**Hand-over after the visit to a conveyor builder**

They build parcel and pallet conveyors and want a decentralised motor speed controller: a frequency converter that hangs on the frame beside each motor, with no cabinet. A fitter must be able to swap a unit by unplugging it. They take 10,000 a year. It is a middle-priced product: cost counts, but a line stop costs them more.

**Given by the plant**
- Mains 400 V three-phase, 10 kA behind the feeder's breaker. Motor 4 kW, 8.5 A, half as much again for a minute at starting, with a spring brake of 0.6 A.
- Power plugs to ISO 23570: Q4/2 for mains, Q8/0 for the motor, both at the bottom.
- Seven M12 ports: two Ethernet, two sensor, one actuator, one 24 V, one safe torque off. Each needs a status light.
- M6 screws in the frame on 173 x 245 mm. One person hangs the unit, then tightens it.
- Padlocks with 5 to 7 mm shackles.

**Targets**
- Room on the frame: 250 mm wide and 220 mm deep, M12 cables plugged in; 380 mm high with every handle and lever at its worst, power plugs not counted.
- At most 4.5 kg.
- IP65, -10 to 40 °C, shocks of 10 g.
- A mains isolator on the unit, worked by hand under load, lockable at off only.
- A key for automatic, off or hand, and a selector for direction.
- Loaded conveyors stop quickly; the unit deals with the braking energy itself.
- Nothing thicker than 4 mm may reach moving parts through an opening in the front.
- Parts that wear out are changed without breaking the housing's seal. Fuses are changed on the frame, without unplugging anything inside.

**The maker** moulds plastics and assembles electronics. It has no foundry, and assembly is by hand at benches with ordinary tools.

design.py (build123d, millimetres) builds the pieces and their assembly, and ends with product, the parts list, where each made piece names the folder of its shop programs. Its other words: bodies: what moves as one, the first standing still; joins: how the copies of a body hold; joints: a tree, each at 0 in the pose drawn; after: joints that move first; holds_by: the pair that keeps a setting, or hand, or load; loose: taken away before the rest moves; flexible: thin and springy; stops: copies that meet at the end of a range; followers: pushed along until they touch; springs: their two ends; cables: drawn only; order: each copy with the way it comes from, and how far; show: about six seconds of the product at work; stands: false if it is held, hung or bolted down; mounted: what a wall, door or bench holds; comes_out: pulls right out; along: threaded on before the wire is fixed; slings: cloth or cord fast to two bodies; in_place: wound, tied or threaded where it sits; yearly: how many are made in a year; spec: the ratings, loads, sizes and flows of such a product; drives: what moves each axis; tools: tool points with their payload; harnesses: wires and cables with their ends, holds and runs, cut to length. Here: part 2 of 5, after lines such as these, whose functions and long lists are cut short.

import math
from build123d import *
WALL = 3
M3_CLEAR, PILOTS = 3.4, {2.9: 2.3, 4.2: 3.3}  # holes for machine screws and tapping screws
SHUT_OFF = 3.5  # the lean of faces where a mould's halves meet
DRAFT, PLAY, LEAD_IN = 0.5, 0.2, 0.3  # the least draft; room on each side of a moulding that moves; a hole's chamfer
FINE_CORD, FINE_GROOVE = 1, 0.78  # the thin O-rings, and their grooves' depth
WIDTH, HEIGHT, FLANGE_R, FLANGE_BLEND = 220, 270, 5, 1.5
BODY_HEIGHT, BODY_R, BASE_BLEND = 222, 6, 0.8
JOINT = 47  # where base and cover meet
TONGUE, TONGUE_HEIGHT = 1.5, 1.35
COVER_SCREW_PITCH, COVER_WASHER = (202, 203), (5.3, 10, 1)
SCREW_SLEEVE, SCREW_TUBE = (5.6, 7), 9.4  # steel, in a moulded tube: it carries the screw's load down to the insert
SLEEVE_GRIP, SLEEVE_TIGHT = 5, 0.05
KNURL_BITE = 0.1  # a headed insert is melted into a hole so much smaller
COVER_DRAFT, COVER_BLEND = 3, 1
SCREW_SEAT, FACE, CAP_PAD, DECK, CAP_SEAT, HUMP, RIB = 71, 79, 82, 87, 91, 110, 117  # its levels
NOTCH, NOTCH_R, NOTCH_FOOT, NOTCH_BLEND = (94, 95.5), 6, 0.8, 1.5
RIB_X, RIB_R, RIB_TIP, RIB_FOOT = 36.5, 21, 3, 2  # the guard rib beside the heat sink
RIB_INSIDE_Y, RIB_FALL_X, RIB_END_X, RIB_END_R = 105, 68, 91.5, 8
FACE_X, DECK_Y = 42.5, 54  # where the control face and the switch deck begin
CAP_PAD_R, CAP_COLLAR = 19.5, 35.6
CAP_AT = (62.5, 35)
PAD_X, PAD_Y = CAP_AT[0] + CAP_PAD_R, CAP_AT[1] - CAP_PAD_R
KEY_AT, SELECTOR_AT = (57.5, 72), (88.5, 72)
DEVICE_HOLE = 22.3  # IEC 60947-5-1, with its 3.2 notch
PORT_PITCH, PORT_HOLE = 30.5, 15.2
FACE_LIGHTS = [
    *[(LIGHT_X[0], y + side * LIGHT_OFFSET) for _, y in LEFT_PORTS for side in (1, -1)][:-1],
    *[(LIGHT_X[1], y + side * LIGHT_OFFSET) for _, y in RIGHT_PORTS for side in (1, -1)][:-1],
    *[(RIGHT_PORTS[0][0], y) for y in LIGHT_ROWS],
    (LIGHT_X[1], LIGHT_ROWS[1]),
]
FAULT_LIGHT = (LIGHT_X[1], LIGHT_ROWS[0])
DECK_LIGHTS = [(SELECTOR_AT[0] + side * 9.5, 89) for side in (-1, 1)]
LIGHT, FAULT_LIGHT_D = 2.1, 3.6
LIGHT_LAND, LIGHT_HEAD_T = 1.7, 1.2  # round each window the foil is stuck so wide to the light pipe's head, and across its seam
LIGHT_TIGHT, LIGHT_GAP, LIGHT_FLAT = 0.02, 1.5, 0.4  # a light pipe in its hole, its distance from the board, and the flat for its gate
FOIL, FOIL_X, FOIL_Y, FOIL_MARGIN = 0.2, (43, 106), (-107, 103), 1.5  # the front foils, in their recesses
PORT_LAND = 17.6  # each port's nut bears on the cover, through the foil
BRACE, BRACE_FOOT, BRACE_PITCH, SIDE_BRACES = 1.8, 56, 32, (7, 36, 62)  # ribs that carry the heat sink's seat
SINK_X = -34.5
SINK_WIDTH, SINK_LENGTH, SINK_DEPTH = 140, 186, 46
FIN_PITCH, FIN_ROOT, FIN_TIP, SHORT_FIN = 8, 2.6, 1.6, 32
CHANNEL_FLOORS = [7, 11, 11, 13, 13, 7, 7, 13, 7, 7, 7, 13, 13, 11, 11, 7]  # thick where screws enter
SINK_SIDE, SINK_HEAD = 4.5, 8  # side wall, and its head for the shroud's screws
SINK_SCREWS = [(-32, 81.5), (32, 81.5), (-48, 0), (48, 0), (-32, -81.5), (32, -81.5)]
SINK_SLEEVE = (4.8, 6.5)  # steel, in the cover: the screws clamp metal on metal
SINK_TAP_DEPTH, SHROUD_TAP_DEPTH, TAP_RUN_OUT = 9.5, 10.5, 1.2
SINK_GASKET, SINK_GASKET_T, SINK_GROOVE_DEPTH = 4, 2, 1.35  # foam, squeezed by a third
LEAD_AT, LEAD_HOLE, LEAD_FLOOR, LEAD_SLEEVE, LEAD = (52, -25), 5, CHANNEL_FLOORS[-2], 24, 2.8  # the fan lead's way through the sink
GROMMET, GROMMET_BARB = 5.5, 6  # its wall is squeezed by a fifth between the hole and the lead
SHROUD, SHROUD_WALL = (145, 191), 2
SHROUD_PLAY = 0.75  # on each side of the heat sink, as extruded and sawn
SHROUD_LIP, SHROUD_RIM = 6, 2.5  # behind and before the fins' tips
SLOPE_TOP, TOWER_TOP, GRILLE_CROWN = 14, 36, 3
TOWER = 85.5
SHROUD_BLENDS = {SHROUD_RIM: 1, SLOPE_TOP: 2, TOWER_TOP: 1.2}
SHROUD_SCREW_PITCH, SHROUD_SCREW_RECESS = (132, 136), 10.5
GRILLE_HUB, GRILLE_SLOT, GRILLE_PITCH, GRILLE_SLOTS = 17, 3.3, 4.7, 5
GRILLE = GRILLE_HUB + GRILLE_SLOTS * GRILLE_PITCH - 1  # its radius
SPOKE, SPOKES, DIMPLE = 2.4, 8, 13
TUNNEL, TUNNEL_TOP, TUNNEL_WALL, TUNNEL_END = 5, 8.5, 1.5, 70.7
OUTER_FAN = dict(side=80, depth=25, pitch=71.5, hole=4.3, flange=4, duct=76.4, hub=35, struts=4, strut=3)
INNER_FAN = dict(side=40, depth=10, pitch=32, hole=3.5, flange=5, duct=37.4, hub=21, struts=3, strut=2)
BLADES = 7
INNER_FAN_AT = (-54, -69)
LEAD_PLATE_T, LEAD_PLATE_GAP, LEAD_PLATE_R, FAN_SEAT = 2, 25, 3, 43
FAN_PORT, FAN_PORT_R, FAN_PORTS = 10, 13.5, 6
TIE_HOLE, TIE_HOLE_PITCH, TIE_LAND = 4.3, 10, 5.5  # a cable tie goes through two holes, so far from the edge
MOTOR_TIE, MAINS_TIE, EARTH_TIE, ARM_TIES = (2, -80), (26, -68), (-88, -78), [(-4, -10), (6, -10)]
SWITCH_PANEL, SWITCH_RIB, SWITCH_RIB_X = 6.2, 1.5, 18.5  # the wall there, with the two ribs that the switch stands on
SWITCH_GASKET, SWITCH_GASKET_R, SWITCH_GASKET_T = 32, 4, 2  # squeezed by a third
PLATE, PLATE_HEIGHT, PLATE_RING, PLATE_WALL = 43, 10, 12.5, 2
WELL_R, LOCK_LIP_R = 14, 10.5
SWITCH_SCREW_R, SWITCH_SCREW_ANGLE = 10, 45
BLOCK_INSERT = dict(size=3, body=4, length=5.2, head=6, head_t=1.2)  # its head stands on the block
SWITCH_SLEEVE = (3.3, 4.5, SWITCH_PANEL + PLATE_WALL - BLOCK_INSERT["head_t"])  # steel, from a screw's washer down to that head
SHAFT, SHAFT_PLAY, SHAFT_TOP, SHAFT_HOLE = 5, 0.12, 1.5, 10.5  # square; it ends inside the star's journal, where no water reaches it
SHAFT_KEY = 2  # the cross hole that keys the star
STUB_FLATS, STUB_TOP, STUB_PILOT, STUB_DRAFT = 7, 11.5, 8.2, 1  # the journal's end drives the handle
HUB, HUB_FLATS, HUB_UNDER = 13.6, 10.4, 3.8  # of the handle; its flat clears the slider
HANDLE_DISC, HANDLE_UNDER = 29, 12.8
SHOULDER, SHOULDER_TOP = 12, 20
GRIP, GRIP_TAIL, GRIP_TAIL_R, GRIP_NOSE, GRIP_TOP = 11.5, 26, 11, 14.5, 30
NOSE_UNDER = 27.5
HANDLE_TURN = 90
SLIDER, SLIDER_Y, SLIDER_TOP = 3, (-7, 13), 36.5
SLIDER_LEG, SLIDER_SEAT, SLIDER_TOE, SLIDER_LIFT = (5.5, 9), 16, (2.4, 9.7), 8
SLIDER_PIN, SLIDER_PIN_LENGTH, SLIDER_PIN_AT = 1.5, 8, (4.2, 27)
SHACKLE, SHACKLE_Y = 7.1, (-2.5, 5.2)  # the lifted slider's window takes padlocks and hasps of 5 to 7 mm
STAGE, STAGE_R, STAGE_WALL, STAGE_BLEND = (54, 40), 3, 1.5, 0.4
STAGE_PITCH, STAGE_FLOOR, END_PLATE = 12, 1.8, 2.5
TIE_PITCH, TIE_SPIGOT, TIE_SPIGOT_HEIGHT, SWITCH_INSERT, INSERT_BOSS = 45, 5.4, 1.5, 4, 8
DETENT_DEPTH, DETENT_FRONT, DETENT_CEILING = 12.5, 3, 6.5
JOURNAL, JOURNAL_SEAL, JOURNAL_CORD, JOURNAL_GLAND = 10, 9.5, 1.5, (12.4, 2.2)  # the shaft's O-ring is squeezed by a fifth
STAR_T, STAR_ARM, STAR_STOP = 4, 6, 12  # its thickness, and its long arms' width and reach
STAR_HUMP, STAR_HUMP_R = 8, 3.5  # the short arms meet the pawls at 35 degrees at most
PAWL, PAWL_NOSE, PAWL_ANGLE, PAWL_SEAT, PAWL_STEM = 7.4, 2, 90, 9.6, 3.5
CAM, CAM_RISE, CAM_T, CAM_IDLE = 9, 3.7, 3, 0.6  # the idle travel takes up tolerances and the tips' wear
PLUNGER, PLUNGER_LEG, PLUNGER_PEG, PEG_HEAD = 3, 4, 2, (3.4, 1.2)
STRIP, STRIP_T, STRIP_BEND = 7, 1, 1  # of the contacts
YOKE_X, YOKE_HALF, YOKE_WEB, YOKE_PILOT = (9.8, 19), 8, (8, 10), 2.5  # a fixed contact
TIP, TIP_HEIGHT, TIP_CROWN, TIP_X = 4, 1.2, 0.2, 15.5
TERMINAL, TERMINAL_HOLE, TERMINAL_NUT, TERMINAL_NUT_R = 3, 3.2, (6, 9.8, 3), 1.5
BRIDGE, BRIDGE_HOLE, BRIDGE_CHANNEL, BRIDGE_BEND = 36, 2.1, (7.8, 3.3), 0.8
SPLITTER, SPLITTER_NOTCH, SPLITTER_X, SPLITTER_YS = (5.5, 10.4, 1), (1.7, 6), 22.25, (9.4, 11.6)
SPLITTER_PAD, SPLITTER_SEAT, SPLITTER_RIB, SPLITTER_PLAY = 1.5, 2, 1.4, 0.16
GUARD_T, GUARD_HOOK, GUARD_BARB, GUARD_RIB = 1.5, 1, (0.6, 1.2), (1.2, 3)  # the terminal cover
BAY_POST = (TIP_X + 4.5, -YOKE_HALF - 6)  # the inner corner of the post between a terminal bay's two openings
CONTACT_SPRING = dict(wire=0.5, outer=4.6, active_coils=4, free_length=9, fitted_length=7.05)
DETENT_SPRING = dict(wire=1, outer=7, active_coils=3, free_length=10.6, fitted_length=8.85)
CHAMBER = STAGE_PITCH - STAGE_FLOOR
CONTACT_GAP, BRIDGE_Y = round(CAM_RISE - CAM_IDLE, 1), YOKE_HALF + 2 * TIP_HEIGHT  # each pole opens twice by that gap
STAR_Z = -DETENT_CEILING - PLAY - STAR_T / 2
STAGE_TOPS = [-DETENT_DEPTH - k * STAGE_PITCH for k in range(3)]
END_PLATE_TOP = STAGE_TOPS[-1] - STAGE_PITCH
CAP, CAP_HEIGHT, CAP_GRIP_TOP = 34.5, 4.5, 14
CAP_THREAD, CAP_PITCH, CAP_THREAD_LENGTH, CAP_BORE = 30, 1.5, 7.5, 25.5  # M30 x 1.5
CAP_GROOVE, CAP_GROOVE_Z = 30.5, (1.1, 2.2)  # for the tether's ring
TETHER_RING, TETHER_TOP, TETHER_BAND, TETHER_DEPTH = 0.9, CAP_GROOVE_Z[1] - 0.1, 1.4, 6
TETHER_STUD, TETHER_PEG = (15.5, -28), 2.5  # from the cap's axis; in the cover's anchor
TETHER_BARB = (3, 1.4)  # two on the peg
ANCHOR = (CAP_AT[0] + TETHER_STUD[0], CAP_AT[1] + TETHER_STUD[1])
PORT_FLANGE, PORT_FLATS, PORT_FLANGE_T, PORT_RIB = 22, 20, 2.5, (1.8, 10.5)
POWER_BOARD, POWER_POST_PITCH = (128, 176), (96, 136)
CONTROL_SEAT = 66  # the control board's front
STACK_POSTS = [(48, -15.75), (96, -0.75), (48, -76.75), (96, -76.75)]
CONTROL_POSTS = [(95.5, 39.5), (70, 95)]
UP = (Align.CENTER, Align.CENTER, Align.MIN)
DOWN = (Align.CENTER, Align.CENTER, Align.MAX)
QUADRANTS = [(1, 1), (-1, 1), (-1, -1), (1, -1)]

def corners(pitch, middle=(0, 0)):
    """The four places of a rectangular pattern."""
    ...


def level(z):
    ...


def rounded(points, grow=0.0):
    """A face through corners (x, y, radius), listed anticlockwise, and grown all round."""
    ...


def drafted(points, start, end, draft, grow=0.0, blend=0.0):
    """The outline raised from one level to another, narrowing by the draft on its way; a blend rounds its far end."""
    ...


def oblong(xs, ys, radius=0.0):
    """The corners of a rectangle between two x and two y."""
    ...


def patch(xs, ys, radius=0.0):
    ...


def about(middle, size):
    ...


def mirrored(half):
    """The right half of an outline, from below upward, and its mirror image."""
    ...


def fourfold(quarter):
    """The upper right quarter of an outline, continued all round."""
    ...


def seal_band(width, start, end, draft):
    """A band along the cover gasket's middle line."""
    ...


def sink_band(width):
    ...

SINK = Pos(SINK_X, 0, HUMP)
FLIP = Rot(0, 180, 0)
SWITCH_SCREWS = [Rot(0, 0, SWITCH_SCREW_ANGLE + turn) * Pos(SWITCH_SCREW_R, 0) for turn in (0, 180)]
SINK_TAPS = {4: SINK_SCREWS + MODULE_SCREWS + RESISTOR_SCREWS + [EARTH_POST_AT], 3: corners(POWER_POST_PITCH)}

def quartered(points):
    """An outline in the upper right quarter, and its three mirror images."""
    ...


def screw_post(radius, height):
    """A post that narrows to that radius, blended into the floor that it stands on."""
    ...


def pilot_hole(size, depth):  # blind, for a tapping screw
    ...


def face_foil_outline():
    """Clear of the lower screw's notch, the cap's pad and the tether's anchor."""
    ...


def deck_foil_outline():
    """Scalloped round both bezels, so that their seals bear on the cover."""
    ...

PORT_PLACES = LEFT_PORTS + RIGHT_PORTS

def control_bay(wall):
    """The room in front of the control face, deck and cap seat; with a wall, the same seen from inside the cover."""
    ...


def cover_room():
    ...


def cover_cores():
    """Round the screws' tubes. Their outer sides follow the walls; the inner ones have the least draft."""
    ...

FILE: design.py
def make_cover():
    half_y, far = BODY_HEIGHT / 2, WIDTH
    lean = math.tan(math.radians(COVER_DRAFT))
    with BuildPart() as cover:
        with BuildSketch(level(JOINT)):
            RectangleRounded(WIDTH, BODY_HEIGHT, BODY_R)
        extrude(amount=HUMP - JOINT, taper=COVER_DRAFT)
        notches = [oblong((sx * NOTCH[0], sx * far), (sy * NOTCH[1], sy * far), NOTCH_R) for sx, sy in QUADRANTS]
        widening = (RIB - SCREW_SEAT) * math.tan(math.radians(COVER_DRAFT / 2))
        add([drafted(notch, RIB, SCREW_SEAT, COVER_DRAFT / 2, widening, NOTCH_FOOT) for notch in notches], mode=Mode.SUBTRACT)
        fillet(cover.edges(Select.NEW).filter_by_position(Axis.Z, SCREW_SEAT - 1, HUMP - 1), NOTCH_BLEND)
        fillet(cover.edges().group_by(Axis.Z)[-1], COVER_BLEND)

        # The control bay is cut from a raised block, and leaves the guard rib standing
        with BuildPart():
            with BuildSketch(level(JOINT)):
                RectangleRounded(WIDTH, BODY_HEIGHT, BODY_R)
            extrude(amount=RIB - JOINT, taper=COVER_DRAFT)
            crest = half_y - (HUMP - JOINT) * lean + 0.5
            block = [(RIB_X, -far, 0), (NOTCH[0] - 3, -far, 0), (NOTCH[0] - 3, crest, 0), (RIB_X, crest, RIB_R)]
            add(drafted(block, RIB, HUMP - 2 * COVER_BLEND, -COVER_DRAFT), mode=Mode.INTERSECT)
        add(control_bay(0), mode=Mode.SUBTRACT)
        with BuildSketch(Plane.XZ.offset(-half_y)):  # the rib falls to the deck along the top wall
            with BuildLine():
                fall = TangentArc((RIB_FALL_X, RIB), (RIB_END_X, RIB + RIB_FALL_X - RIB_END_X), tangent=(1, 0))
                Polyline(fall @ 1, (RIB_END_X + 0.2, DECK), (far, DECK), (far, RIB), fall @ 0)
            make_face()
        extrude(amount=half_y - RIB_INSIDE_Y, mode=Mode.SUBTRACT)
        end = (RIB - RIB_END_R - JOINT) * lean - half_y - 0.1
        nose = rounded([(-far, HUMP - 2, 0), (end, HUMP - 2, 0), (end, RIB, RIB_END_R), (0, RIB, 0), (0, far, 0), (-far, far, 0)])
        extrude(Plane.YZ * (nose & patch((-far, 0), (HUMP, far))), FACE_X, mode=Mode.SUBTRACT)

        # Blends along the rims of the deck and the face, and at the rib's crest and foot
        for z in (DECK, FACE):
            rim = cover.edges().filter_by_position(Axis.Z, z - 0.01, z + 0.01).filter_by(lambda edge: edge.center().X > NOTCH[0] - 2 or abs(edge.center().Y) > half_y - WALL)
            fillet([edge for edge in rim if edge.length > 1 and (z != DECK or edge.center().Y < RIB_INSIDE_Y - 1)], COVER_BLEND)
        rim = cover.edges().filter_by_position(Axis.Z, HUMP + 1, RIB + 1).filter_by_position(Axis.Y, -far, RIB_INSIDE_Y + 1)
        fillet([edge for edge in rim if edge.length > RIB_END_R and edge.bounding_box().min.X > RIB_X + 1], COVER_BLEND)
        cove = [(RIB_X, FACE - 1, 0), (FACE_X + WALL, FACE - 1, 0), (FACE_X + WALL, FACE, 0), (FACE_X - 0.05, FACE, RIB_FOOT), (FACE_X - 0.3, FACE + WALL, 0), (RIB_X, FACE + WALL, 0)]
        extrude(Plane.XZ.offset(-PAD_Y) * rounded(cove), PAD_Y + half_y - (FACE - JOINT) * lean - COVER_BLEND)

        # Recesses for the foils, lands for the ports' nuts, the service cap's collar, and the tether's anchor on its rib
        extrude([level(FACE) * rounded(face_foil_outline(), PLAY), level(DECK) * rounded(deck_foil_outline(), PLAY)], -FOIL, mode=Mode.SUBTRACT)
        with Locations(*[(x, y, FACE) for x, y in PORT_PLACES]):
            Cylinder(PORT_LAND / 2, FOIL, align=DOWN)
        with Locations((*CAP_AT, CAP_PAD)):
            Cone(CAP_COLLAR / 2 + 0.3, CAP_COLLAR / 2, CAP_SEAT - CAP_PAD, align=UP)
        with BuildSketch(level(FACE)):
            SlotCenterPoint((ANCHOR[0] - 1.7, ANCHOR[1] + 6.5), ANCHOR, BRACE)
            with Locations(ANCHOR):
                Circle(TETHER_PEG / 2 + 1)
        extrude(amount=CAP_PAD - FACE)

        # Inside, with its braces, the heat sink's window and the tongue that presses the gasket
        add(cover_room(), mode=Mode.SUBTRACT)
        add(seal_band(TONGUE, JOINT, JOINT - TONGUE_HEIGHT, 3))
        add(cover_cores(), mode=Mode.SUBTRACT)
        with BuildSketch(level(JOINT + SLEEVE_GRIP)):
            with Locations(*corners(COVER_SCREW_PITCH)):
                Circle(SCREW_SLEEVE[1] / 2)
        extrude(amount=SCREW_SEAT - JOINT - SLEEVE_GRIP, taper=-DRAFT, mode=Mode.SUBTRACT)
        with Locations(*[(x, y, JOINT + SLEEVE_GRIP) for x, y in corners(COVER_SCREW_PITCH)]):
            Hole((SCREW_SLEEVE[1] - SLEEVE_TIGHT) / 2, SLEEVE_GRIP)

        # The heat sink's gasket groove, and holes for its screws' sleeves
        extrude(SINK * sink_band(SINK_GASKET + 1.5), -SINK_GROOVE_DEPTH, mode=Mode.SUBTRACT)
        with Locations(*[SINK * Pos(x, y) for x, y in SINK_SCREWS]):
            Hole((SINK_SLEEVE[1] - SLEEVE_TIGHT) / 2, WALL)

        # Bosses for the signal boards' inserts
        for x, y in STACK_POSTS + CONTROL_POSTS:
            with Locations((x, y, CONTROL_SEAT)):
                height = (DECK if y > DECK_Y else FACE) - WALL - CONTROL_SEAT
                add(Pos(0, 0, height) * FLIP * screw_post(3.8, height))
                Cylinder(2, 5, align=UP, mode=Mode.SUBTRACT)
                Cone(1.8, 1.6, height, align=UP, mode=Mode.SUBTRACT)

        # Two ribs hold the flats of each port against turning
        with Locations(*PORT_PLACES):
            with GridLocations(PORT_FLATS + PLAY + PORT_RIB[0], 0, 2, 1):
                add(drafted(oblong(*[about(0, size) for size in PORT_RIB], 0.5), FACE - WALL, FACE - WALL - PORT_FLANGE_T, 1))

        # The service cap's thread, its O-ring's seat and the tether's socket
        with Locations((*CAP_AT, CAP_SEAT)):
            Cylinder(CAP_THREAD / 2, CAP_THREAD_LENGTH, align=DOWN, mode=Mode.SUBTRACT)
            Cylinder(CAP_THREAD / 2 + 1.3, FINE_GROOVE, align=DOWN, mode=Mode.SUBTRACT)
        with Locations((*ANCHOR, FACE)):
            Cylinder(TETHER_PEG / 2, CAP_PAD - FACE, align=UP, mode=Mode.SUBTRACT)

        # Holes for the switches, ports and light pipes
        with BuildSketch(level(DECK)):
            with Locations(KEY_AT, SELECTOR_AT):
                Circle(DEVICE_HOLE / 2)
                Rectangle(3.2, 12.95, align=(Align.CENTER, Align.MIN))
            with Locations(*DECK_LIGHTS):
                Circle(LIGHT / 2)
        with BuildSketch(level(FACE)):
            with Locations(*PORT_PLACES):
                Circle(PORT_HOLE / 2)
            with Locations(*FACE_LIGHTS):
                Circle(LIGHT / 2)
            with Locations(FAULT_LIGHT):
                Circle(FAULT_LIGHT_D / 2)
        extrude(amount=-WALL, mode=Mode.SUBTRACT)
        for size, places, face in ((LIGHT, FACE_LIGHTS, FACE), (FAULT_LIGHT_D, [FAULT_LIGHT], FACE), (LIGHT, DECK_LIGHTS, DECK)):
            with Locations(*[(x, y, face - FOIL) for x, y in places]):  # seats for the pipes' heads
                Cone(size / 2 + LIGHT_LAND, size / 2 + LIGHT_LAND + 0.05, LIGHT_HEAD_T, align=DOWN, mode=Mode.SUBTRACT)
    return cover.part


def light_pipe(hole, face):
    """A rod down to its lamp, pressed in from the front until its head lies flush under the foil."""
    with BuildPart() as pipe:
        with Locations((0, 0, -FOIL)):
            Cone(hole / 2 + LIGHT_LAND - 0.05, hole / 2 + LIGHT_LAND, LIGHT_HEAD_T, align=DOWN)
            Cylinder((hole + LIGHT_TIGHT) / 2, WALL - FOIL, align=DOWN)
        with Locations((0, 0, -WALL)):
            Cone(hole / 2 - 0.2, (hole + LIGHT_TIGHT) / 2, face - WALL - CONTROL_SEAT - LIGHT_GAP, align=DOWN)
        split(bisect_by=Plane((hole / 2 + LIGHT_LAND - LIGHT_FLAT, 0, -FOIL), z_dir=(1, 0, -0.04)), keep=Keep.BOTTOM)
    return pipe.part


def make_light_pipe():
    return light_pipe(LIGHT, FACE)


def make_fault_light_pipe():
    return light_pipe(FAULT_LIGHT_D, FACE)


def make_direction_light_pipe():
    return light_pipe(LIGHT, DECK)


def make_service_cap():
    with BuildPart() as cap:
        Cone(CAP / 2, CAP / 2 - 0.15, CAP_HEIGHT, align=UP)
        fillet(cap.edges().group_by(Axis.Z)[-1], 1)
        Cylinder(CAP_THREAD / 2, CAP_THREAD_LENGTH, align=DOWN)
        chamfer(cap.edges().group_by(Axis.Z)[0], 0.6)
        with BuildSketch(level(CAP_GROOVE_Z[0])):
            Circle(CAP / 2)
            Circle(CAP_GROOVE / 2, mode=Mode.SUBTRACT)
        extrude(amount=CAP_GROOVE_Z[1] - CAP_GROOVE_Z[0], mode=Mode.SUBTRACT)
        with BuildSketch(level(-CAP_THREAD_LENGTH)):
            Circle(CAP_BORE / 2 + 0.4)
        extrude(amount=CAP_THREAD_LENGTH + CAP_GROOVE_Z[1], taper=0.5, mode=Mode.SUBTRACT)
        fillet(cap.edges(Select.LAST).group_by(Axis.Z)[-1], 1)

        # Waisted cross grip, slotted for a screwdriver
        with BuildSketch(level(CAP_HEIGHT)):
            Polygon((0, -15.3), (3.4, -15.3), (2.5, -2.4), (5.2, -2.4), (5.2, 2.4), (2.5, 2.4), (3.4, 15.3), (0, 15.3), align=None)
            mirror(about=Plane.YZ)
        extrude(amount=CAP_GRIP_TOP - CAP_HEIGHT, taper=1.5)
        with BuildSketch(Plane((0, 0, CAP_GRIP_TOP), (1, 0, 0), (0, 0, -1))):
            Rectangle(1.7, 18)
            Rectangle(7, 1.7)
            with GridLocations(0, 24, 1, 2):
                Rectangle(2, 3.2)
        extrude(amount=CAP_GRIP_TOP - CAP_HEIGHT - 1, taper=1, mode=Mode.SUBTRACT)
    return cap.part


def make_cap_tether():
    """A ring that turns in the cap's groove, and a folded strap whose end is studded to the cover."""
    anchor = CAP_PAD - CAP_SEAT
    with BuildPart() as tether:
        with BuildSketch(level(TETHER_TOP)):
            Circle(CAP / 2 - 0.4)
            with Locations((0.5, -CAP / 2)):
                Rectangle(11, 3)
            Circle(CAP_GROOVE / 2 + 0.15, mode=Mode.SUBTRACT)
        extrude(amount=-TETHER_RING)
        loop = [(-5, -18.4, 1.6), (-5, -25, 2.5), (5, -27, 8), (14, -23, 1.6), (6, -18.4, 6)]
        extrude(level(TETHER_TOP) * (rounded(loop) - rounded(loop, -TETHER_BAND)), -TETHER_DEPTH)
        with BuildSketch(level(TETHER_TOP)):
            SlotCenterPoint((14.5, -25.5), TETHER_STUD, 3.6)  # keeper
        extrude(amount=-TETHER_DEPTH / 2)
        with Locations((*TETHER_STUD, anchor)):
            Cylinder(1.7, TETHER_TOP - anchor, align=UP)
            with Locations((0, 0, 0), (0, 0, -TETHER_BARB[1])):
                Cone(TETHER_PEG / 2 - 0.05, TETHER_BARB[0] / 2, TETHER_BARB[1], align=DOWN)
    return tether.part


# ---------------------------------------------------------------- cooling


def sink_section(face=0.0):
    """The corners of the extrusion, with its flat face at that level."""
    half, count = SINK_WIDTH / 2, len(CHANNEL_FLOORS) - 1
    side = [(half, face, abs(face)), (half, SINK_DEPTH, 0.5), (half - SINK_HEAD, SINK_DEPTH, 0.5), (half - SINK_HEAD, SINK_DEPTH - 11, 2), (half - SINK_SIDE, SINK_DEPTH - 15, 2), (half - SINK_SIDE, CHANNEL_FLOORS[0], 1)]
    fins = []
    for k in reversed(range(count)):
        x, tip = (k - count // 2) * FIN_PITCH, SHORT_FIN if k in (0, count - 1) else SINK_DEPTH - 0.5
        fins += [(x + FIN_ROOT / 2, CHANNEL_FLOORS[k + 1], 1), (x + FIN_TIP / 2, tip, 0.6), (x - FIN_TIP / 2, tip, 0.6), (x - FIN_ROOT / 2, CHANNEL_FLOORS[k], 1)]
    return side + fins + [(-x, z, r) for x, z, r in reversed(side)]


def make_heat_sink():
    with BuildPart() as sink:
        extrude(Plane.XZ * rounded(sink_section()), SINK_LENGTH / 2, both=True)
        with Locations(*[(x, y, SINK_DEPTH) for x, y in corners(SHROUD_SCREW_PITCH)]):
            Hole(2, SHROUD_TAP_DEPTH)  # M4
        for size, places in SINK_TAPS.items():
            with Locations(*places):
                Hole(size / 2, SINK_TAP_DEPTH)
        with Locations(LEAD_AT):
            Hole(LEAD_HOLE / 2, max(CHANNEL_FLOORS))
    return sink.part


def make_sink_gasket():
    with BuildPart() as gasket:
        extrude(sink_band(SINK_GASKET), SINK_GASKET_T)
    return gasket.part


def make_lead_grommet():  # seals the fan's lead in the heat sink, and keeps it off the fins
    with BuildPart() as grommet:
        Cylinder(GROMMET / 2, LEAD_FLOOR + 0.5, align=UP)
        with Locations((0, 0, LEAD_FLOOR + 0.5)):
            Cone(GROMMET_BARB / 2, LEAD_HOLE / 2 - 0.3, 2, align=UP)
        Cone(LEAD_HOLE / 2 - 0.2, LEAD / 2 + 0.8, LEAD_SLEEVE, align=UP)
        Cylinder(GROMMET / 2 + 1, 1.5, align=DOWN)
        Hole(LEAD / 2)
        with Locations((0, 0, LEAD_FLOOR)):
            Cone(LEAD / 2, LEAD / 2 + PLAY, LEAD_SLEEVE - LEAD_FLOOR, align=UP, mode=Mode.SUBTRACT)
    return grommet.part


def grille_dome(foot):
    with BuildPart(mode=Mode.PRIVATE) as dome:
        with BuildSketch(Plane.XZ):
            with BuildLine():
                crown = TangentArc((DIMPLE / 2 + 1, foot + GRILLE_CROWN), (GRILLE, foot), tangent=(1, 0))
                Polyline(crown @ 1, (0, foot), (0, foot + GRILLE_CROWN), crown @ 0)
            make_face()
        revolve(axis=Axis.Z)
    return dome.part


def lead_tunnel(floor, grow, end):
    """An arch over the fan's lead, from the tower out to the right."""
    (left, right), top = about(LEAD_AT[1], TUNNEL), TUNNEL_TOP
    arch = rounded([(left - 0.15, floor, 0), (right + 0.15, floor, 0), (right, top, TUNNEL / 2 - 0.1), (left, top, TUNNEL / 2 - 0.1)], grow)
    mouth = Plane(Location((end, 0, 0), (0, 90 - SHUT_OFF, 0)))
    return Solid.extrude(Plane.YZ.offset(TOWER / 2) * arch, (end, 0, 0)).split(mouth, Keep.BOTTOM)


def shroud_room():
    """The lip goes round the heat sink, and the screws' seats lie on its side walls."""
    wall = SHROUD_WALL
    with BuildPart(mode=Mode.PRIVATE) as room:
        for z, play in ((-SHROUD_LIP, SHROUD_PLAY + 0.15), (1, SHROUD_PLAY)):
            with BuildSketch(level(z)):
                RectangleRounded(SINK_WIDTH + 2 * play, SINK_LENGTH + 2 * play, SHROUD_PLAY)
        with BuildSketch(level(SLOPE_TOP - 1.5)):
            RectangleRounded(TOWER - 2 * wall, TOWER - 2 * wall, 1.5)
        with BuildSketch(level(TOWER_TOP - wall)):
            RectangleRounded(OUTER_FAN["side"] + 1, OUTER_FAN["side"] + 1, 1.25)
        loft(ruled=True)
        fillet(room.edges().group_by(Axis.Z)[-1], 0.5)
        with Locations(*corners(SHROUD_SCREW_PITCH)):
            Cone(SHROUD_SCREW_RECESS / 2 + wall, SHROUD_SCREW_RECESS / 2 + wall + 0.3, SLOPE_TOP, align=UP, mode=Mode.SUBTRACT)
        add([grille_dome(TOWER_TOP - wall), lead_tunnel(0, 0, TUNNEL_END)])
    return room.part


def make_fan_shroud():
    wall, tower_draft = SHROUD_WALL, 1.5
    with BuildPart() as shroud:
        # Rim, four slopes, and the fan's tower with its dome
        with BuildSketch(level(-SHROUD_LIP)):
            RectangleRounded(SHROUD[0] + 0.2, SHROUD[1] + 0.2, 2.1)
        with BuildSketch(level(SHROUD_RIM)):
            RectangleRounded(*SHROUD, 2)
        with BuildSketch(level(SLOPE_TOP)):
            RectangleRounded(TOWER, TOWER, 3)
        with BuildSketch(level(TOWER_TOP)):
            lean = (TOWER_TOP - SLOPE_TOP) * math.tan(math.radians(tower_draft))
            RectangleRounded(TOWER - 2 * lean, TOWER - 2 * lean, 3 - lean)
        loft(ruled=True)
        for z, blend in SHROUD_BLENDS.items():
            fillet(shroud.edges().filter_by_position(Axis.Z, z - 0.01, z + 0.01), blend)
        add([grille_dome(TOWER_TOP), lead_tunnel(SHROUD_RIM, TUNNEL_WALL, TUNNEL_END)])
        add([shroud_room(), lead_tunnel(SHROUD_RIM, -0.15, SHROUD[0])], mode=Mode.SUBTRACT)

        # Screw seats, open to the sides
        for x, y in corners(SHROUD_SCREW_PITCH):
            seat = oblong((x - math.copysign(SHROUD_SCREW_RECESS / 2, x), 2 * x), about(y, SHROUD_SCREW_RECESS), SHROUD_SCREW_RECESS / 2 - 0.25)
            add(drafted(seat, SHROUD_RIM, SLOPE_TOP, -2), mode=Mode.SUBTRACT)
        with Locations(*corners(SHROUD_SCREW_PITCH)):
            Hole(2.3)

        # Grille: rings and spokes round a dimpled hub
        with BuildSketch(level(TOWER_TOP - wall)):
            for k in reversed(range(GRILLE_SLOTS)):
                Circle(GRILLE_HUB + k * GRILLE_PITCH + GRILLE_SLOT)
                Circle(GRILLE_HUB + k * GRILLE_PITCH, mode=Mode.SUBTRACT)
            with PolarLocations(GRILLE / 2, SPOKES):
                Rectangle(GRILLE, SPOKE, mode=Mode.SUBTRACT)
            with GridLocations(OUTER_FAN["pitch"], OUTER_FAN["pitch"], 2, 2):
                Circle(2.65)
        extrude(amount=wall + GRILLE_CROWN, mode=Mode.SUBTRACT)
        with Locations((0, 0, TOWER_TOP + GRILLE_CROWN - 0.8)):
            Cone(2.5, DIMPLE / 2, 0.8, align=UP, mode=Mode.SUBTRACT)
            Cone(2, 1.8, 0.7, align=UP)
    return shroud.part


def fan_frame(side, depth, pitch, hole, flange, duct, hub, struts, strut):
    """The outlet face, with the struts, lies on z = 0; the leads leave at -y."""
    with BuildPart() as frame:
        with BuildSketch(Plane.XY, level(depth - flange)):
            RectangleRounded(side, side, (side - pitch) * 0.42)
        extrude(amount=flange)
        Cylinder(side / 2 - 0.2, depth, align=UP)
        Cylinder(duct / 2, depth, align=UP, mode=Mode.SUBTRACT)
        Cylinder(hub / 2, strut, align=UP)  # the motor's base
        with PolarLocations((duct + hub) / 4, struts, start_angle=-90):
            Box((duct - hub) / 2 + 1.5, 4, strut, align=UP)
        with GridLocations(pitch, pitch, 2, 2):
            Hole(hole / 2)
    return frame.part


def fan_rotor(side, depth, duct, hub, strut, **_):
    low, high = strut + 0.4, depth - 0.5
    with BuildPart() as blade:
        for radius, lean in ((hub / 2 - 3, 52), (duct / 2, 36)):
            c, s = math.cos(math.radians(lean)), math.sin(math.radians(lean))
            half = 0.36 * (high - low) / s
            with BuildSketch(Plane((radius, 0, (low + high) / 2), (0, c, s), (1, 0, 0))):
                with BuildLine():
                    ThreePointArc((-half, 0), (0, half * 0.14 + 0.5 + side / 150), (half, 0))
                    ThreePointArc((half, 0), (0, half * 0.14), (-half, 0))
                make_face()
        loft()
        Cylinder(duct / 2 - 1, depth, align=UP, mode=Mode.INTERSECT)
    with BuildPart() as rotor:
        with Locations((0, 0, low)):
            Cylinder(hub / 2, high - low, align=UP)
        fillet(rotor.edges().group_by(Axis.Z)[-1], hub * 0.04)
        with PolarLocations(0, BLADES):
            add(blade.part)
    return rotor.part


def make_outer_fan_frame():
    return fan_frame(**OUTER_FAN)


def make_outer_fan_rotor():
    return fan_rotor(**OUTER_FAN)


def make_inner_fan_frame():
    return fan_frame(**INNER_FAN)


def make_inner_fan_rotor():
    return fan_rotor(**INNER_FAN)


LEAD_PLATE_POSTS = corners(POWER_POST_PITCH, (SINK_X, 0))[2:]
LEAD_PLATE_HOLES = {
    M3_CLEAR: LEAD_PLATE_POSTS,
    FAN_PORT: [tuple((Pos(INNER_FAN_AT) * place).position)[:2] for place in PolarLocations(FAN_PORT_R, FAN_PORTS)],
    TIE_HOLE: [
        *corners([INNER_FAN["pitch"]] * 2, INNER_FAN_AT),
        *[(MOTOR_TIE[0], y) for y in about(MOTOR_TIE[1], TIE_HOLE_PITCH)],
        *sorted({(x, y) for middle, y in (MAINS_TIE, EARTH_TIE, *ARM_TIES) for x in about(middle, TIE_HOLE_PITCH)}),
    ],
}


def lead_plate_outline():
    """A bar with the fan's seat at its left, and an arm that passes the motor's plugs."""
    (seat_left, seat_right), (low, seat_top) = (about(middle, FAN_SEAT) for middle in INNER_FAN_AT)
    ear_low, top, reach = EARTH_TIE[1] - TIE_LAND, LEAD_PLATE_POSTS[0][1] + TIE_LAND, TIE_HOLE_PITCH / 2 + TIE_LAND
    neck, head = about(ARM_TIES[0][1], 2 * TIE_LAND)
    left, right, head_left, arm = EARTH_TIE[0] - reach, MAINS_TIE[0] + reach, ARM_TIES[0][0] - reach, ARM_TIES[1][0] + reach
    outline = [(right, low), (right, top), (arm, top), (arm, head), (head_left, head), (head_left, neck), (arm - reach - TIE_LAND, neck), (arm - reach - TIE_LAND, top)]
    outline += [(seat_right, top), (seat_right, seat_top), (seat_left, seat_top), (seat_left, top), (left, top), (left, ear_low), (seat_left, ear_low), (seat_left, low)]
    return [(x, y, LEAD_PLATE_R) for x, y in outline]


def make_lead_plate():  # earthed by its posts
    with BuildPart() as plate:
        extrude(rounded(lead_plate_outline()), LEAD_PLATE_T)
        for size, places in LEAD_PLATE_HOLES.items():
            with Locations(*places):
                Hole(size / 2)
    return plate.part


# ---------------------------------------------------------------- repair switch


def sector(inner, outer, start, end, low, high, draft=1):
    """Part of a ring between two angles and two levels, narrowing upward."""
    lean = (high - low) * math.tan(math.radians(draft))

    def outline(z, grow):
        spread = math.degrees(grow / inner)
        return Face.revolve(Rot(0, 0, start - spread) * Edge.make_line((inner - grow, 0, z), (outer + grow, 0, z)), end - start + 2 * spread, Axis.Z).wire()

    return Solid.make_loft([outline(low, lean), outline(high, 0)], ruled=True)


LOCK_SWEEP = (90 - 22, 90 + HANDLE_TURN + 22)  # where the slider's toe runs


def plate_hollow():
    """Cored from below round the well, under the lip, and through the rim for a drain."""
    with BuildPart(mode=Mode.PRIVATE) as hollow:
        with BuildSketch():
            RectangleRounded(PLATE - 2 * PLATE_WALL, PLATE - 2 * PLATE_WALL, 1)
        extrude(amount=PLATE_HEIGHT - PLATE_WALL, taper=1)
        fillet(hollow.edges().group_by(Axis.Z)[-1], 0.5)
        Cone(PLATE / 2 - PLATE_WALL - 0.3, PLATE / 2 - PLATE_WALL - 0.5, PLATE_RING - PLATE_WALL, align=UP)
        Cone(WELL_R + 1.5, WELL_R + 1.8, PLATE_RING, align=UP, mode=Mode.SUBTRACT)
        add(sector(LOCK_LIP_R - 0.2, WELL_R + 3, LOCK_SWEEP[0] - 1, LOCK_SWEEP[1] + 1, 0, PLATE_RING - PLATE_WALL, SHUT_OFF))
        with Locations((-PLATE / 2, 0, 0)):
            Box(2 * PLATE_WALL, 5, 1.5, align=(Align.MIN, Align.CENTER, Align.MIN))
    return hollow.part


def make_switch_plate():
    with BuildPart() as plate:
        with BuildSketch():
            RectangleRounded(PLATE, PLATE, 1.5)
        extrude(amount=PLATE_HEIGHT, taper=0.5)
        fillet(plate.edges().group_by(Axis.Z)[-1], 0.3)
        with Locations((0, 0, PLATE_HEIGHT)):
            Cone(PLATE / 2 - 0.4, PLATE / 2 - 0.6, PLATE_RING - PLATE_HEIGHT, align=UP)
        fillet(plate.edges().group_by(Axis.Z)[-1], 0.6)
        add(plate_hollow(), mode=Mode.SUBTRACT)

        # A well for the shaft and screws; the slider's toe runs under its lip, whose only seat is at off
        with Locations((0, 0, PLATE_WALL)):
            Cone(WELL_R - 0.2, WELL_R, PLATE_RING - PLATE_WALL, align=UP, mode=Mode.SUBTRACT)
        add(sector(LOCK_LIP_R, WELL_R + 1, *LOCK_SWEEP, PLATE_RING - PLATE_WALL, PLATE_RING))
        with BuildSketch(level(PLATE_RING)):
            with PolarLocations(WELL_R - 2, 1, 90 + HANDLE_TURN):
                Rectangle(4.2, SLIDER + 0.6)
        extrude(amount=-PLATE_WALL, mode=Mode.SUBTRACT)
        Hole(SHAFT_HOLE / 2, PLATE_WALL)
        with Locations(*SWITCH_SCREWS):
            Hole(SWITCH_SLEEVE[1] / 2 + PLAY / 2, PLATE_WALL)
    return plate.part


SLIDER_PIN_PLACE = Location((0, *SLIDER_PIN_AT), (0, -90, 0))
STUB, HANDLE_SEAT = JOURNAL - 2 * (SWITCH_PANEL + STUB_TOP) * math.tan(math.radians(STUB_DRAFT)), STUB_TOP + PLATE_WALL


def slider_pin_hole(length):  # right through, so that the pin can be driven out
    return SLIDER_PIN_PLACE * Solid.make_cylinder(SLIDER_PIN / 2, length, level(-GRIP / 2))


def handle_hollows():  # in the tail and in the shoulder
    spans = [((2.2 - GRIP_TAIL, -HANDLE_DISC / 2 - 1.3), SHOULDER_TOP), ((1.5 - HANDLE_DISC / 2, SLIDER_Y[0] - 2), HANDLE_UNDER)]
    return [drafted(oblong((-3.3, 3.3), span, 1.9), mouth, GRIP_TOP - 2, 1) for span, mouth in spans]


def flatted(diameter, flats, start, end, draft):
    """A round with two flats, raised from one level to another and narrowing by the draft."""
    (low, high), narrowing = sorted((start, end)), abs(end - start) * math.tan(math.radians(draft))
    radii = [diameter / 2 - narrowing * (z == end) for z in (low, high)]
    return Solid.make_cone(*radii, high - low, level(low)) & drafted(oblong(about(0, 2 * diameter), about(0, flats)), start, end, draft)


def make_switch_handle():
    with BuildPart() as handle:
        with Locations((0, 0, HANDLE_UNDER)):
            Cone(HANDLE_DISC / 2, HANDLE_DISC / 2 - 0.8, 1.5, align=UP)
        shoulder = mirrored([(0, -HANDLE_DISC / 2 - 1.6, GRIP_TAIL_R), (SHOULDER / 2, 0.4 - HANDLE_DISC / 2, 0.6), (SHOULDER / 2 - 1, GRIP_NOSE + 0.5, 1.5)])
        add(drafted(shoulder, HANDLE_UNDER, SHOULDER_TOP, 0.5))
        grip = mirrored([(0, -GRIP_TAIL - 0.8, GRIP_TAIL_R), (GRIP / 2, 1.5 - GRIP_TAIL, 1.2), (GRIP / 2 - 1.2, GRIP_NOSE + 0.5, 2)])
        add(drafted(grip, SHOULDER_TOP, GRIP_TOP, 1))
        fillet(handle.edges().group_by(Axis.Z)[-1], 0.8)
        extrude(Plane.YZ * patch((SLIDER_LEG[1] + 0.5, 2 * GRIP_NOSE), (SHOULDER_TOP, NOSE_UNDER)), GRIP, both=True, mode=Mode.SUBTRACT)  # under the pointer's nose

        # Hub on the journal's flats, the screw's well, the slider's slot and the cored tail
        add(flatted(HUB, HUB_FLATS, HANDLE_UNDER, HUB_UNDER, DRAFT))
        add(flatted(STUB + SHAFT_PLAY, STUB_FLATS + SHAFT_PLAY, STUB_TOP, 0, -STUB_DRAFT), mode=Mode.SUBTRACT)
        with Locations((0, 0, HANDLE_SEAT)):
            Cone(2.9, 3.05, GRIP_TOP - HANDLE_SEAT, align=UP, mode=Mode.SUBTRACT)
            Hole(1.6)
        slot = (-SLIDER / 2 - 0.3, SLIDER / 2 + 0.3)
        for start, floor in ((SLIDER_Y[0], SLIDER_SEAT), (SLIDER_LEG[0], HANDLE_UNDER)):
            add(drafted(oblong(slot, (start - 0.35, SLIDER_Y[1] + 0.35)), GRIP_TOP, floor, 0.5), mode=Mode.SUBTRACT)
        add([*handle_hollows(), slider_pin_hole(GRIP)], mode=Mode.SUBTRACT)
    return handle.part


def make_padlock_slider():
    """Lifted, its toe is a bolt between the plate's seat and the handle's slot, and its window comes out for a padlock."""
    (tail, tip), (back, front), (sole, toe) = SLIDER_Y, SLIDER_LEG, SLIDER_TOE
    outline = [(tail, SLIDER_SEAT, 0.5), (back, SLIDER_SEAT, 0), (back, sole, 0.5), (tip, sole, 0.5), (tip, toe, 0.5), (front, toe, 0.5), (front, NOSE_UNDER, 0.5), (tip, NOSE_UNDER, 0.5), (tip, SLIDER_TOP, 1), (tail, SLIDER_TOP, 1)]
    with BuildPart() as slider:
        extrude(Plane.YZ * rounded(outline), SLIDER / 2, both=True)
        with BuildSketch(Plane.YZ):
            with Locations(((tail + tip) / 2, SLIDER_TOP - 3.4)):
                SlotOverall(12, 3.4)
            (near, far), sill, head = SHACKLE_Y, SLIDER_PIN_AT[1] - SLIDER_PIN / 2 - SLIDER_LIFT, GRIP_TOP - SLIDER_LIFT + SHACKLE
            add(rounded([(near, sill, 1), (far, sill, 0.5), (far, head, 2.5), (near, head, 2.5)]))  # its sill stops on the pin
        extrude(amount=SLIDER, both=True, mode=Mode.SUBTRACT)
    return slider.part


STAGE_OUTLINE = fourfold([(STAGE[0] / 2, STAGE[1] / 2, STAGE_R)])
STAGE_INSIDE = [size / 2 - STAGE_WALL for size in STAGE]
TIES = [(side * TIE_PITCH / 2, 0) for side in (-1, 1)]
SHAFT_SPAN = (END_PLATE_TOP - STAGE_FLOOR / 2, SWITCH_PANEL + SHAFT_TOP)
STAR_ROOT, STAR_TURN = STAR_ARM / math.sqrt(2), Rot(0, 0, 45)  # where a long arm's flank crosses the pawls' line
HUMP_OFFSET = (STAR_HUMP - STAR_HUMP_R) / math.sqrt(2)
NOSE_Y = HUMP_OFFSET + math.sqrt((STAR_HUMP_R + PAWL_NOSE) ** 2 - HUMP_OFFSET**2)
SPLITTERS = [(side * SPLITTER_X, y) for side in (-1, 1) for y in SPLITTER_YS]

def make_switch_shaft():
    low, high = SHAFT_SPAN
    with BuildPart() as shaft:
        with BuildSketch(level(low)):
            Rectangle(SHAFT, SHAFT)
        extrude(amount=high - low)
        with Locations(Location((0, 0, STAR_Z), (90, 0, 0))):
            Hole(SHAFT_KEY / 2)
    return shaft.part


def make_detent_star():
    """Moulded right over the shaft's end. Its short arms lift the pawls over centre; its long ones meet the housing's stops."""
    half, top, end, foot = STAR_ARM / 2, STAR_Z + STAR_T / 2, SWITCH_PANEL + STUB_TOP, SWITCH_PANEL + HUB_UNDER - PLAY
    flat = rounded([(STUB_FLATS / 2, end, 0), (STUB_FLATS / 2 + (end - foot) * math.tan(math.radians(STUB_DRAFT)), foot, 1), (JOURNAL, foot - JOURNAL, 0), (JOURNAL, end, 0)])
    cross = fourfold([(STAR_HUMP, STAR_HUMP_R, STAR_HUMP_R - 0.05), (half, STAR_HUMP_R, 0.8), (half, STAR_STOP, 0.5)])
    shaft = STAR_TURN.inverse() * make_switch_shaft()
    with BuildPart() as star:
        with Locations((0, 0, top)):
            Cylinder(JOURNAL / 2, -top, align=UP)
        Cone(JOURNAL / 2, STUB / 2, end, align=UP)
        chamfer(star.edges().group_by(Axis.Z)[-1], 0.6)
        for turn in (0, 180):  # each flat runs out in a ramp, which the O-ring slides over
            extrude(STAR_TURN.inverse() * Rot(0, 0, turn) * (Plane.YZ * flat), JOURNAL, both=True, mode=Mode.SUBTRACT)
        add(Pos(0, 0, end) * pilot_hole(2.9, STUB_PILOT), mode=Mode.SUBTRACT)
        add(drafted(cross, top, top - STAR_T, DRAFT))
        with BuildSketch(level(top - STAR_T)):
            Circle(CAM / 2)
        extrude(amount=STAGE_TOPS[0] - STAGE_FLOOR / 2 - top + STAR_T)
        add(shaft, mode=Mode.SUBTRACT)
    return star.part


def make_detent_pawl():
    """Its greased nose presses the star against the stops; its stem carries the spring and runs in the housing's wall."""
    lean = math.radians(PAWL_ANGLE / 2)
    apex = NOSE_Y - PAWL_NOSE / math.sin(lean)
    wedge = mirrored([(0, apex, PAWL_NOSE), (PAWL / 2, apex + PAWL / 2 / math.tan(lean), 0.5), (PAWL / 2, PAWL_SEAT, 0.2)])
    with BuildPart() as pawl:
        add([drafted(wedge, 0, end, DRAFT) for end in (STAR_T / 2, PLAY - DETENT_DEPTH - STAR_Z)])
        with BuildSketch(Plane.XZ.offset(1 - PAWL_SEAT)):
            Circle(PAWL_STEM / 2)
        extrude(amount=PAWL_SEAT - STAGE_INSIDE[1] - 2)
        chamfer(pawl.edges().group_by(Axis.Y)[-1], 0.2)
    return pawl.part


def make_detent_housing():
    inner_x, inner_y = STAGE_INSIDE
    near, far = PAWL / 2 + PLAY, PAWL / 2 + 2.4
    with BuildPart() as housing:
        add(drafted(STAGE_OUTLINE, 0, -DETENT_DEPTH, DRAFT))

        # The star's room; the ends of the pawls' guides are its stops
        boss_x, boss_y = (TIE_PITCH - INSERT_BOSS) / 2, INSERT_BOSS / 2
        tie_boss = [(boss_x, boss_y, 3.5), (inner_x, boss_y, 1.5), (inner_x, inner_y, 1.5)]
        guide = [(far, inner_y, 1.5), (far, STAR_ROOT + far + 0.07, 0.4), (near, STAR_ROOT + near + 0.07, 0.3), (near, inner_y, 0.6)]
        add(drafted(fourfold(tie_boss + guide), -DETENT_DEPTH, -DETENT_FRONT, DRAFT, blend=STAGE_BLEND), mode=Mode.SUBTRACT)
        with Locations((0, 0, -DETENT_FRONT)):
            Cone(JOURNAL / 2 + 2.2, JOURNAL / 2 + 2.3, DETENT_CEILING - DETENT_FRONT, align=DOWN)
        bosses = fourfold([(SWITCH_SCREW_R + boss_y, boss_y, boss_y - 0.1)])
        add(drafted(bosses, -DETENT_FRONT, -DETENT_CEILING, 1), rotation=(0, 0, SWITCH_SCREW_ANGLE))
        for side in (1, -1):  # ribs under the springs, and a slot for each stem
            add(drafted(oblong(about(0, STAGE_WALL), (side * (PAWL_SEAT + 1), side * (inner_y + 1)), 0.4), -DETENT_FRONT, STAR_Z + DETENT_SPRING["outer"] / 2 + PLAY, 1))
            slot = oblong(about(0, PAWL_STEM + 2 * PLAY), (side * (inner_y - 1), side * STAGE[1]))
            add(drafted(slot, -DETENT_DEPTH, STAR_Z + PAWL_STEM / 2 + PLAY, DRAFT), mode=Mode.SUBTRACT)

        # Bearing, the shaft seal's gland, and blind holes for four M3 inserts
        Cone(JOURNAL / 2 + PLAY, JOURNAL / 2 + PLAY / 2, DETENT_CEILING, align=DOWN, mode=Mode.SUBTRACT)
        Hole(JOURNAL_GLAND[0] / 2, JOURNAL_GLAND[1])
        with Locations(*SWITCH_SCREWS):
            Hole((BLOCK_INSERT["body"] - KNURL_BITE) / 2, BLOCK_INSERT["length"] - BLOCK_INSERT["head_t"] + 0.5)
        with Locations(*[(x, y, -DETENT_DEPTH) for x, y in TIES]):
            Cylinder((TIE_SPIGOT + PLAY) / 2, TIE_SPIGOT_HEIGHT + PLAY, align=UP, mode=Mode.SUBTRACT)
            Cylinder(2, TIE_SPIGOT_HEIGHT + PLAY + SWITCH_INSERT, align=UP, mode=Mode.SUBTRACT)
            Cone(1.9, M3_CLEAR / 2, DETENT_DEPTH - DETENT_FRONT, align=UP, mode=Mode.SUBTRACT)
    return housing.part


def make_switch_gasket():
    with BuildPart() as gasket:
        with BuildSketch():
            RectangleRounded(SWITCH_GASKET, SWITCH_GASKET, SWITCH_GASKET_R)
        extrude(amount=SWITCH_GASKET_T)
        Hole(SHAFT_HOLE / 2)
        with Locations(*SWITCH_SCREWS):
            Hole(BLOCK_INSERT["head"] / 2)
    return gasket.part


def stage_blank(depth):
    """A slice of the block, with the two spigots that enter the slice before it."""
    with BuildPart(mode=Mode.PRIVATE) as blank:
        add(drafted(STAGE_OUTLINE, 0, -depth, DRAFT))
        with Locations(*TIES):
            Cylinder(TIE_SPIGOT / 2, TIE_SPIGOT_HEIGHT, align=UP)
        chamfer(blank.edges().group_by(Axis.Z)[-1], 0.3)
        with Locations(*[(x, y, TIE_SPIGOT_HEIGHT) for x, y in TIES]):
            Cone(M3_CLEAR / 2 + 0.1, M3_CLEAR / 2 - 0.05, depth + TIE_SPIGOT_HEIGHT, align=DOWN, mode=Mode.SUBTRACT)
    return blank.part


def make_contact_stage():
    """One pole: the cam's room in the middle, the arc chamber behind it, and a terminal bay at each front corner."""
    (inner_x, inner_y), far, floor = STAGE_INSIDE, STAGE[0], -STAGE_FLOOR
    cam_room, guide, bulkhead = CAM / 2 + CAM_RISE + 2 * PLAY, PLUNGER / 2 + PLAY, BRIDGE_Y - CAM_IDLE - PLAY
    slot, island, (left, right), post = (YOKE_X[0] - PLAY, YOKE_X[0] + STRIP_T + PLAY), YOKE_HALF - STRIP_T - 0.1, about(TIP_X, TERMINAL_NUT[0] + 2 * PLAY), BAY_POST
    round_cam = [(cam_room, -cam_room, 4), (cam_room, cam_room, 4), (guide, cam_room, 0.3), (guide, bulkhead, 0.3), (slot[0], bulkhead, 2)]
    bay = [(slot[0], -far, 0), (post[0], -far, 0), (*post, 1), (far, post[1], 0), (far, -island, 0)]
    nut, ledge = (right - left) / 2, TERMINAL_NUT[2] + PLAY - island
    relief = [(TIP_X + x, y, r) for x, y, r in mirrored([(nut, -island, 0.3), (nut, ledge, 0.55), (2, ledge, 0.4), (2, -1, 1)])] + [(slot[1], -island, 0.9)]
    spring = CONTACT_SPRING["outer"] / 2 + 0.4
    spring_seat = [(spring + 1.3, inner_y, 0.6), (spring + 1.3, inner_y - 1.2, 0.4), (spring, inner_y - 1.2, 0.4), (spring, inner_y, 0.55)]
    arc_chamber = [(inner_x, island, 0.6), (inner_x, inner_y, 1.5), *spring_seat]
    rooms = [mirrored(round_cam + bay + relief + [(x, -y, r) for x, y, r in reversed(relief)] + arc_chamber)]
    rooms.append(oblong(about(0, 2 * (slot[0] - STAGE_WALL)), (-inner_y, -cam_room - STAGE_WALL), 1))
    rooms += [oblong((side * (post[0] + STAGE_WALL), side * inner_x), (-inner_y, post[1] - STAGE_WALL), 1) for side in (1, -1)]
    rooms += quartered(oblong((right + STAGE_WALL, inner_x), (TIE_SPIGOT / 2 + 1, island - 1.3), 0.6))
    with BuildPart() as stage:
        add(stage_blank(STAGE_PITCH))
        add([drafted(room, -STAGE_PITCH, floor, DRAFT, blend=STAGE_BLEND) for room in rooms], mode=Mode.SUBTRACT)
        Hole(CAM / 2 + PLAY, STAGE_FLOOR)
        with Locations(*[(x, y, -STAGE_PITCH) for x, y in TIES]):
            Cylinder((TIE_SPIGOT + PLAY) / 2, TIE_SPIGOT_HEIGHT + PLAY, align=UP, mode=Mode.SUBTRACT)
        for side in (1, -1):  # the plunger's guide, the splitters' pad and ribs, and a vent toward the mounting face
            add(drafted(oblong((side * guide, side * (spring + 0.5)), (bulkhead - 1, inner_y + 1)), floor, floor - 1, 1))
            for reach, top in ((BRIDGE / 2 + 0.5, floor - SPLITTER_PAD), (inner_x - SPLITTER_RIB, -STAGE_PITCH)):
                add(drafted(oblong((side * reach, side * (inner_x + 1)), (island - 1, SPLITTER_YS[1] + 1.8), 0.5), floor, top, DRAFT))
            add(drafted(oblong(about(side * (SPLITTER_X - 1), 4), (inner_y - 1, far)), -STAGE_PITCH, 2 - STAGE_PITCH, 3), mode=Mode.SUBTRACT)
        with BuildSketch(level(-STAGE_PITCH)):  # the splitters' grooves, which the next slice shuts
            with Locations(*SPLITTERS):
                Rectangle(SPLITTER[0] + 2 * PLAY, SPLITTER[2] + 2 * SPLITTER_PLAY)
        extrude(amount=CHAMBER - SPLITTER_PAD + SPLITTER_SEAT, taper=DRAFT, mode=Mode.SUBTRACT)
    return stage.part


def make_switch_end_plate():
    with BuildPart() as plate:
        add(stage_blank(END_PLATE))
        Hole(CAM / 2 + PLAY, END_PLATE / 2)
    return plate.part


GUARD_CATCH = -STAGE[1] / 2 - BAY_POST[1] - PLAY / 2  # the level of the barbs, from the block's front


def make_terminal_cover():
    """It shuts the three bays that stay live at off: in each, a rib locates it and a hook snaps behind the post."""
    (reach, nose), back, span = GUARD_BARB, BAY_POST[0] - PLAY / 2, CHAMBER - 4 * PLAY
    hook = [(back - GUARD_HOOK - 0.2, 0, 0), (back - GUARD_HOOK, GUARD_CATCH - nose, 0.3), (back - 0.1, GUARD_CATCH - nose, 0.3), (back + reach, GUARD_CATCH, 0), (back, GUARD_CATCH, 0), (back, 0, 0)]
    with BuildPart() as cover:
        add(drafted(oblong((YOKE_X[0] - 2, STAGE[0] / 2), about(0, 3 * STAGE_PITCH + STAGE_FLOOR), 1.5), 0, GUARD_T, 2))
        with GridLocations(0, STAGE_PITCH, 1, 3):
            add(drafted(oblong((YOKE_X[0], YOKE_X[0] + GUARD_RIB[0]), about(0, span), 0.4), 0, -GUARD_RIB[1], 1))
            add(Solid.extrude(Plane.XZ.offset(STRIP / 2) * rounded(hook), (0, STRIP, 0)))
    return cover.part


def make_switch_cam():
    """Alike from both ends; its hub runs in the floors and sheathes the steel shaft."""
    with BuildPart() as cam:
        with BuildSketch():
            SlotCenterToCenter(2 * CAM_RISE, CAM)
        extrude(amount=CAM_T / 2)
        with BuildSketch(level(CAM_T / 2)):
            Circle(CAM / 2 - 0.05)
        extrude(amount=(STAGE_PITCH - CAM_T - PLAY / 2) / 2, taper=DRAFT)
        with BuildSketch():
            Rectangle(SHAFT + SHAFT_PLAY, SHAFT + SHAFT_PLAY)
        extrude(amount=STAGE_PITCH / 2, taper=-DRAFT, mode=Mode.SUBTRACT)
        mirror(about=Plane.XY)
    return cam.part


def make_contact_plunger(staked=True):
    """Its nose rides on the cam; the bridge lies in its fork, under the hot-staked head of its peg."""
    head = PEG_HEAD[0] if staked else PLUNGER_PEG
    with BuildPart() as plunger:
        outline = mirrored([(PLUNGER / 2, CAM / 2 + CAM_IDLE, PLUNGER / 2 - 0.05), (PLUNGER / 2, BRIDGE_Y + PLUNGER_LEG, 0.4)])
        extrude(rounded(outline), CHAMBER / 2 - PLAY, both=True)
        with Locations((0, BRIDGE_Y)):
            Box(PLUNGER, PLUNGER_LEG, BRIDGE_CHANNEL[0] + PLAY, align=(Align.CENTER, Align.MIN, Align.CENTER), mode=Mode.SUBTRACT)
        with Locations(Plane.ZX.offset(BRIDGE_Y)):
            Cylinder(PLUNGER_PEG / 2, STRIP_T, align=UP)
            with Locations((0, 0, STRIP_T)):
                Cylinder(head / 2, PEG_HEAD[1] * (PEG_HEAD[0] / head) ** 2, align=UP)
        chamfer(plunger.edges().filter_by(GeomType.CIRCLE).filter_by(lambda edge: edge.is_closed).sort_by(Axis.Y)[-1], 0.4)
    return plunger.part


def make_contact_bridge():
    width, height = BRIDGE_CHANNEL
    section = oblong(about(0, width), (0, 2 * height), BRIDGE_BEND + STRIP_T)
    with BuildPart() as bridge:
        with BuildSketch(Plane.YZ):
            add(rounded(section))
            add(rounded(section, -STRIP_T), mode=Mode.SUBTRACT)
            split(bisect_by=Plane.XZ.offset(-height))
        extrude(amount=BRIDGE / 2, both=True)
        Hole(BRIDGE_HOLE / 2)
    return bridge.part
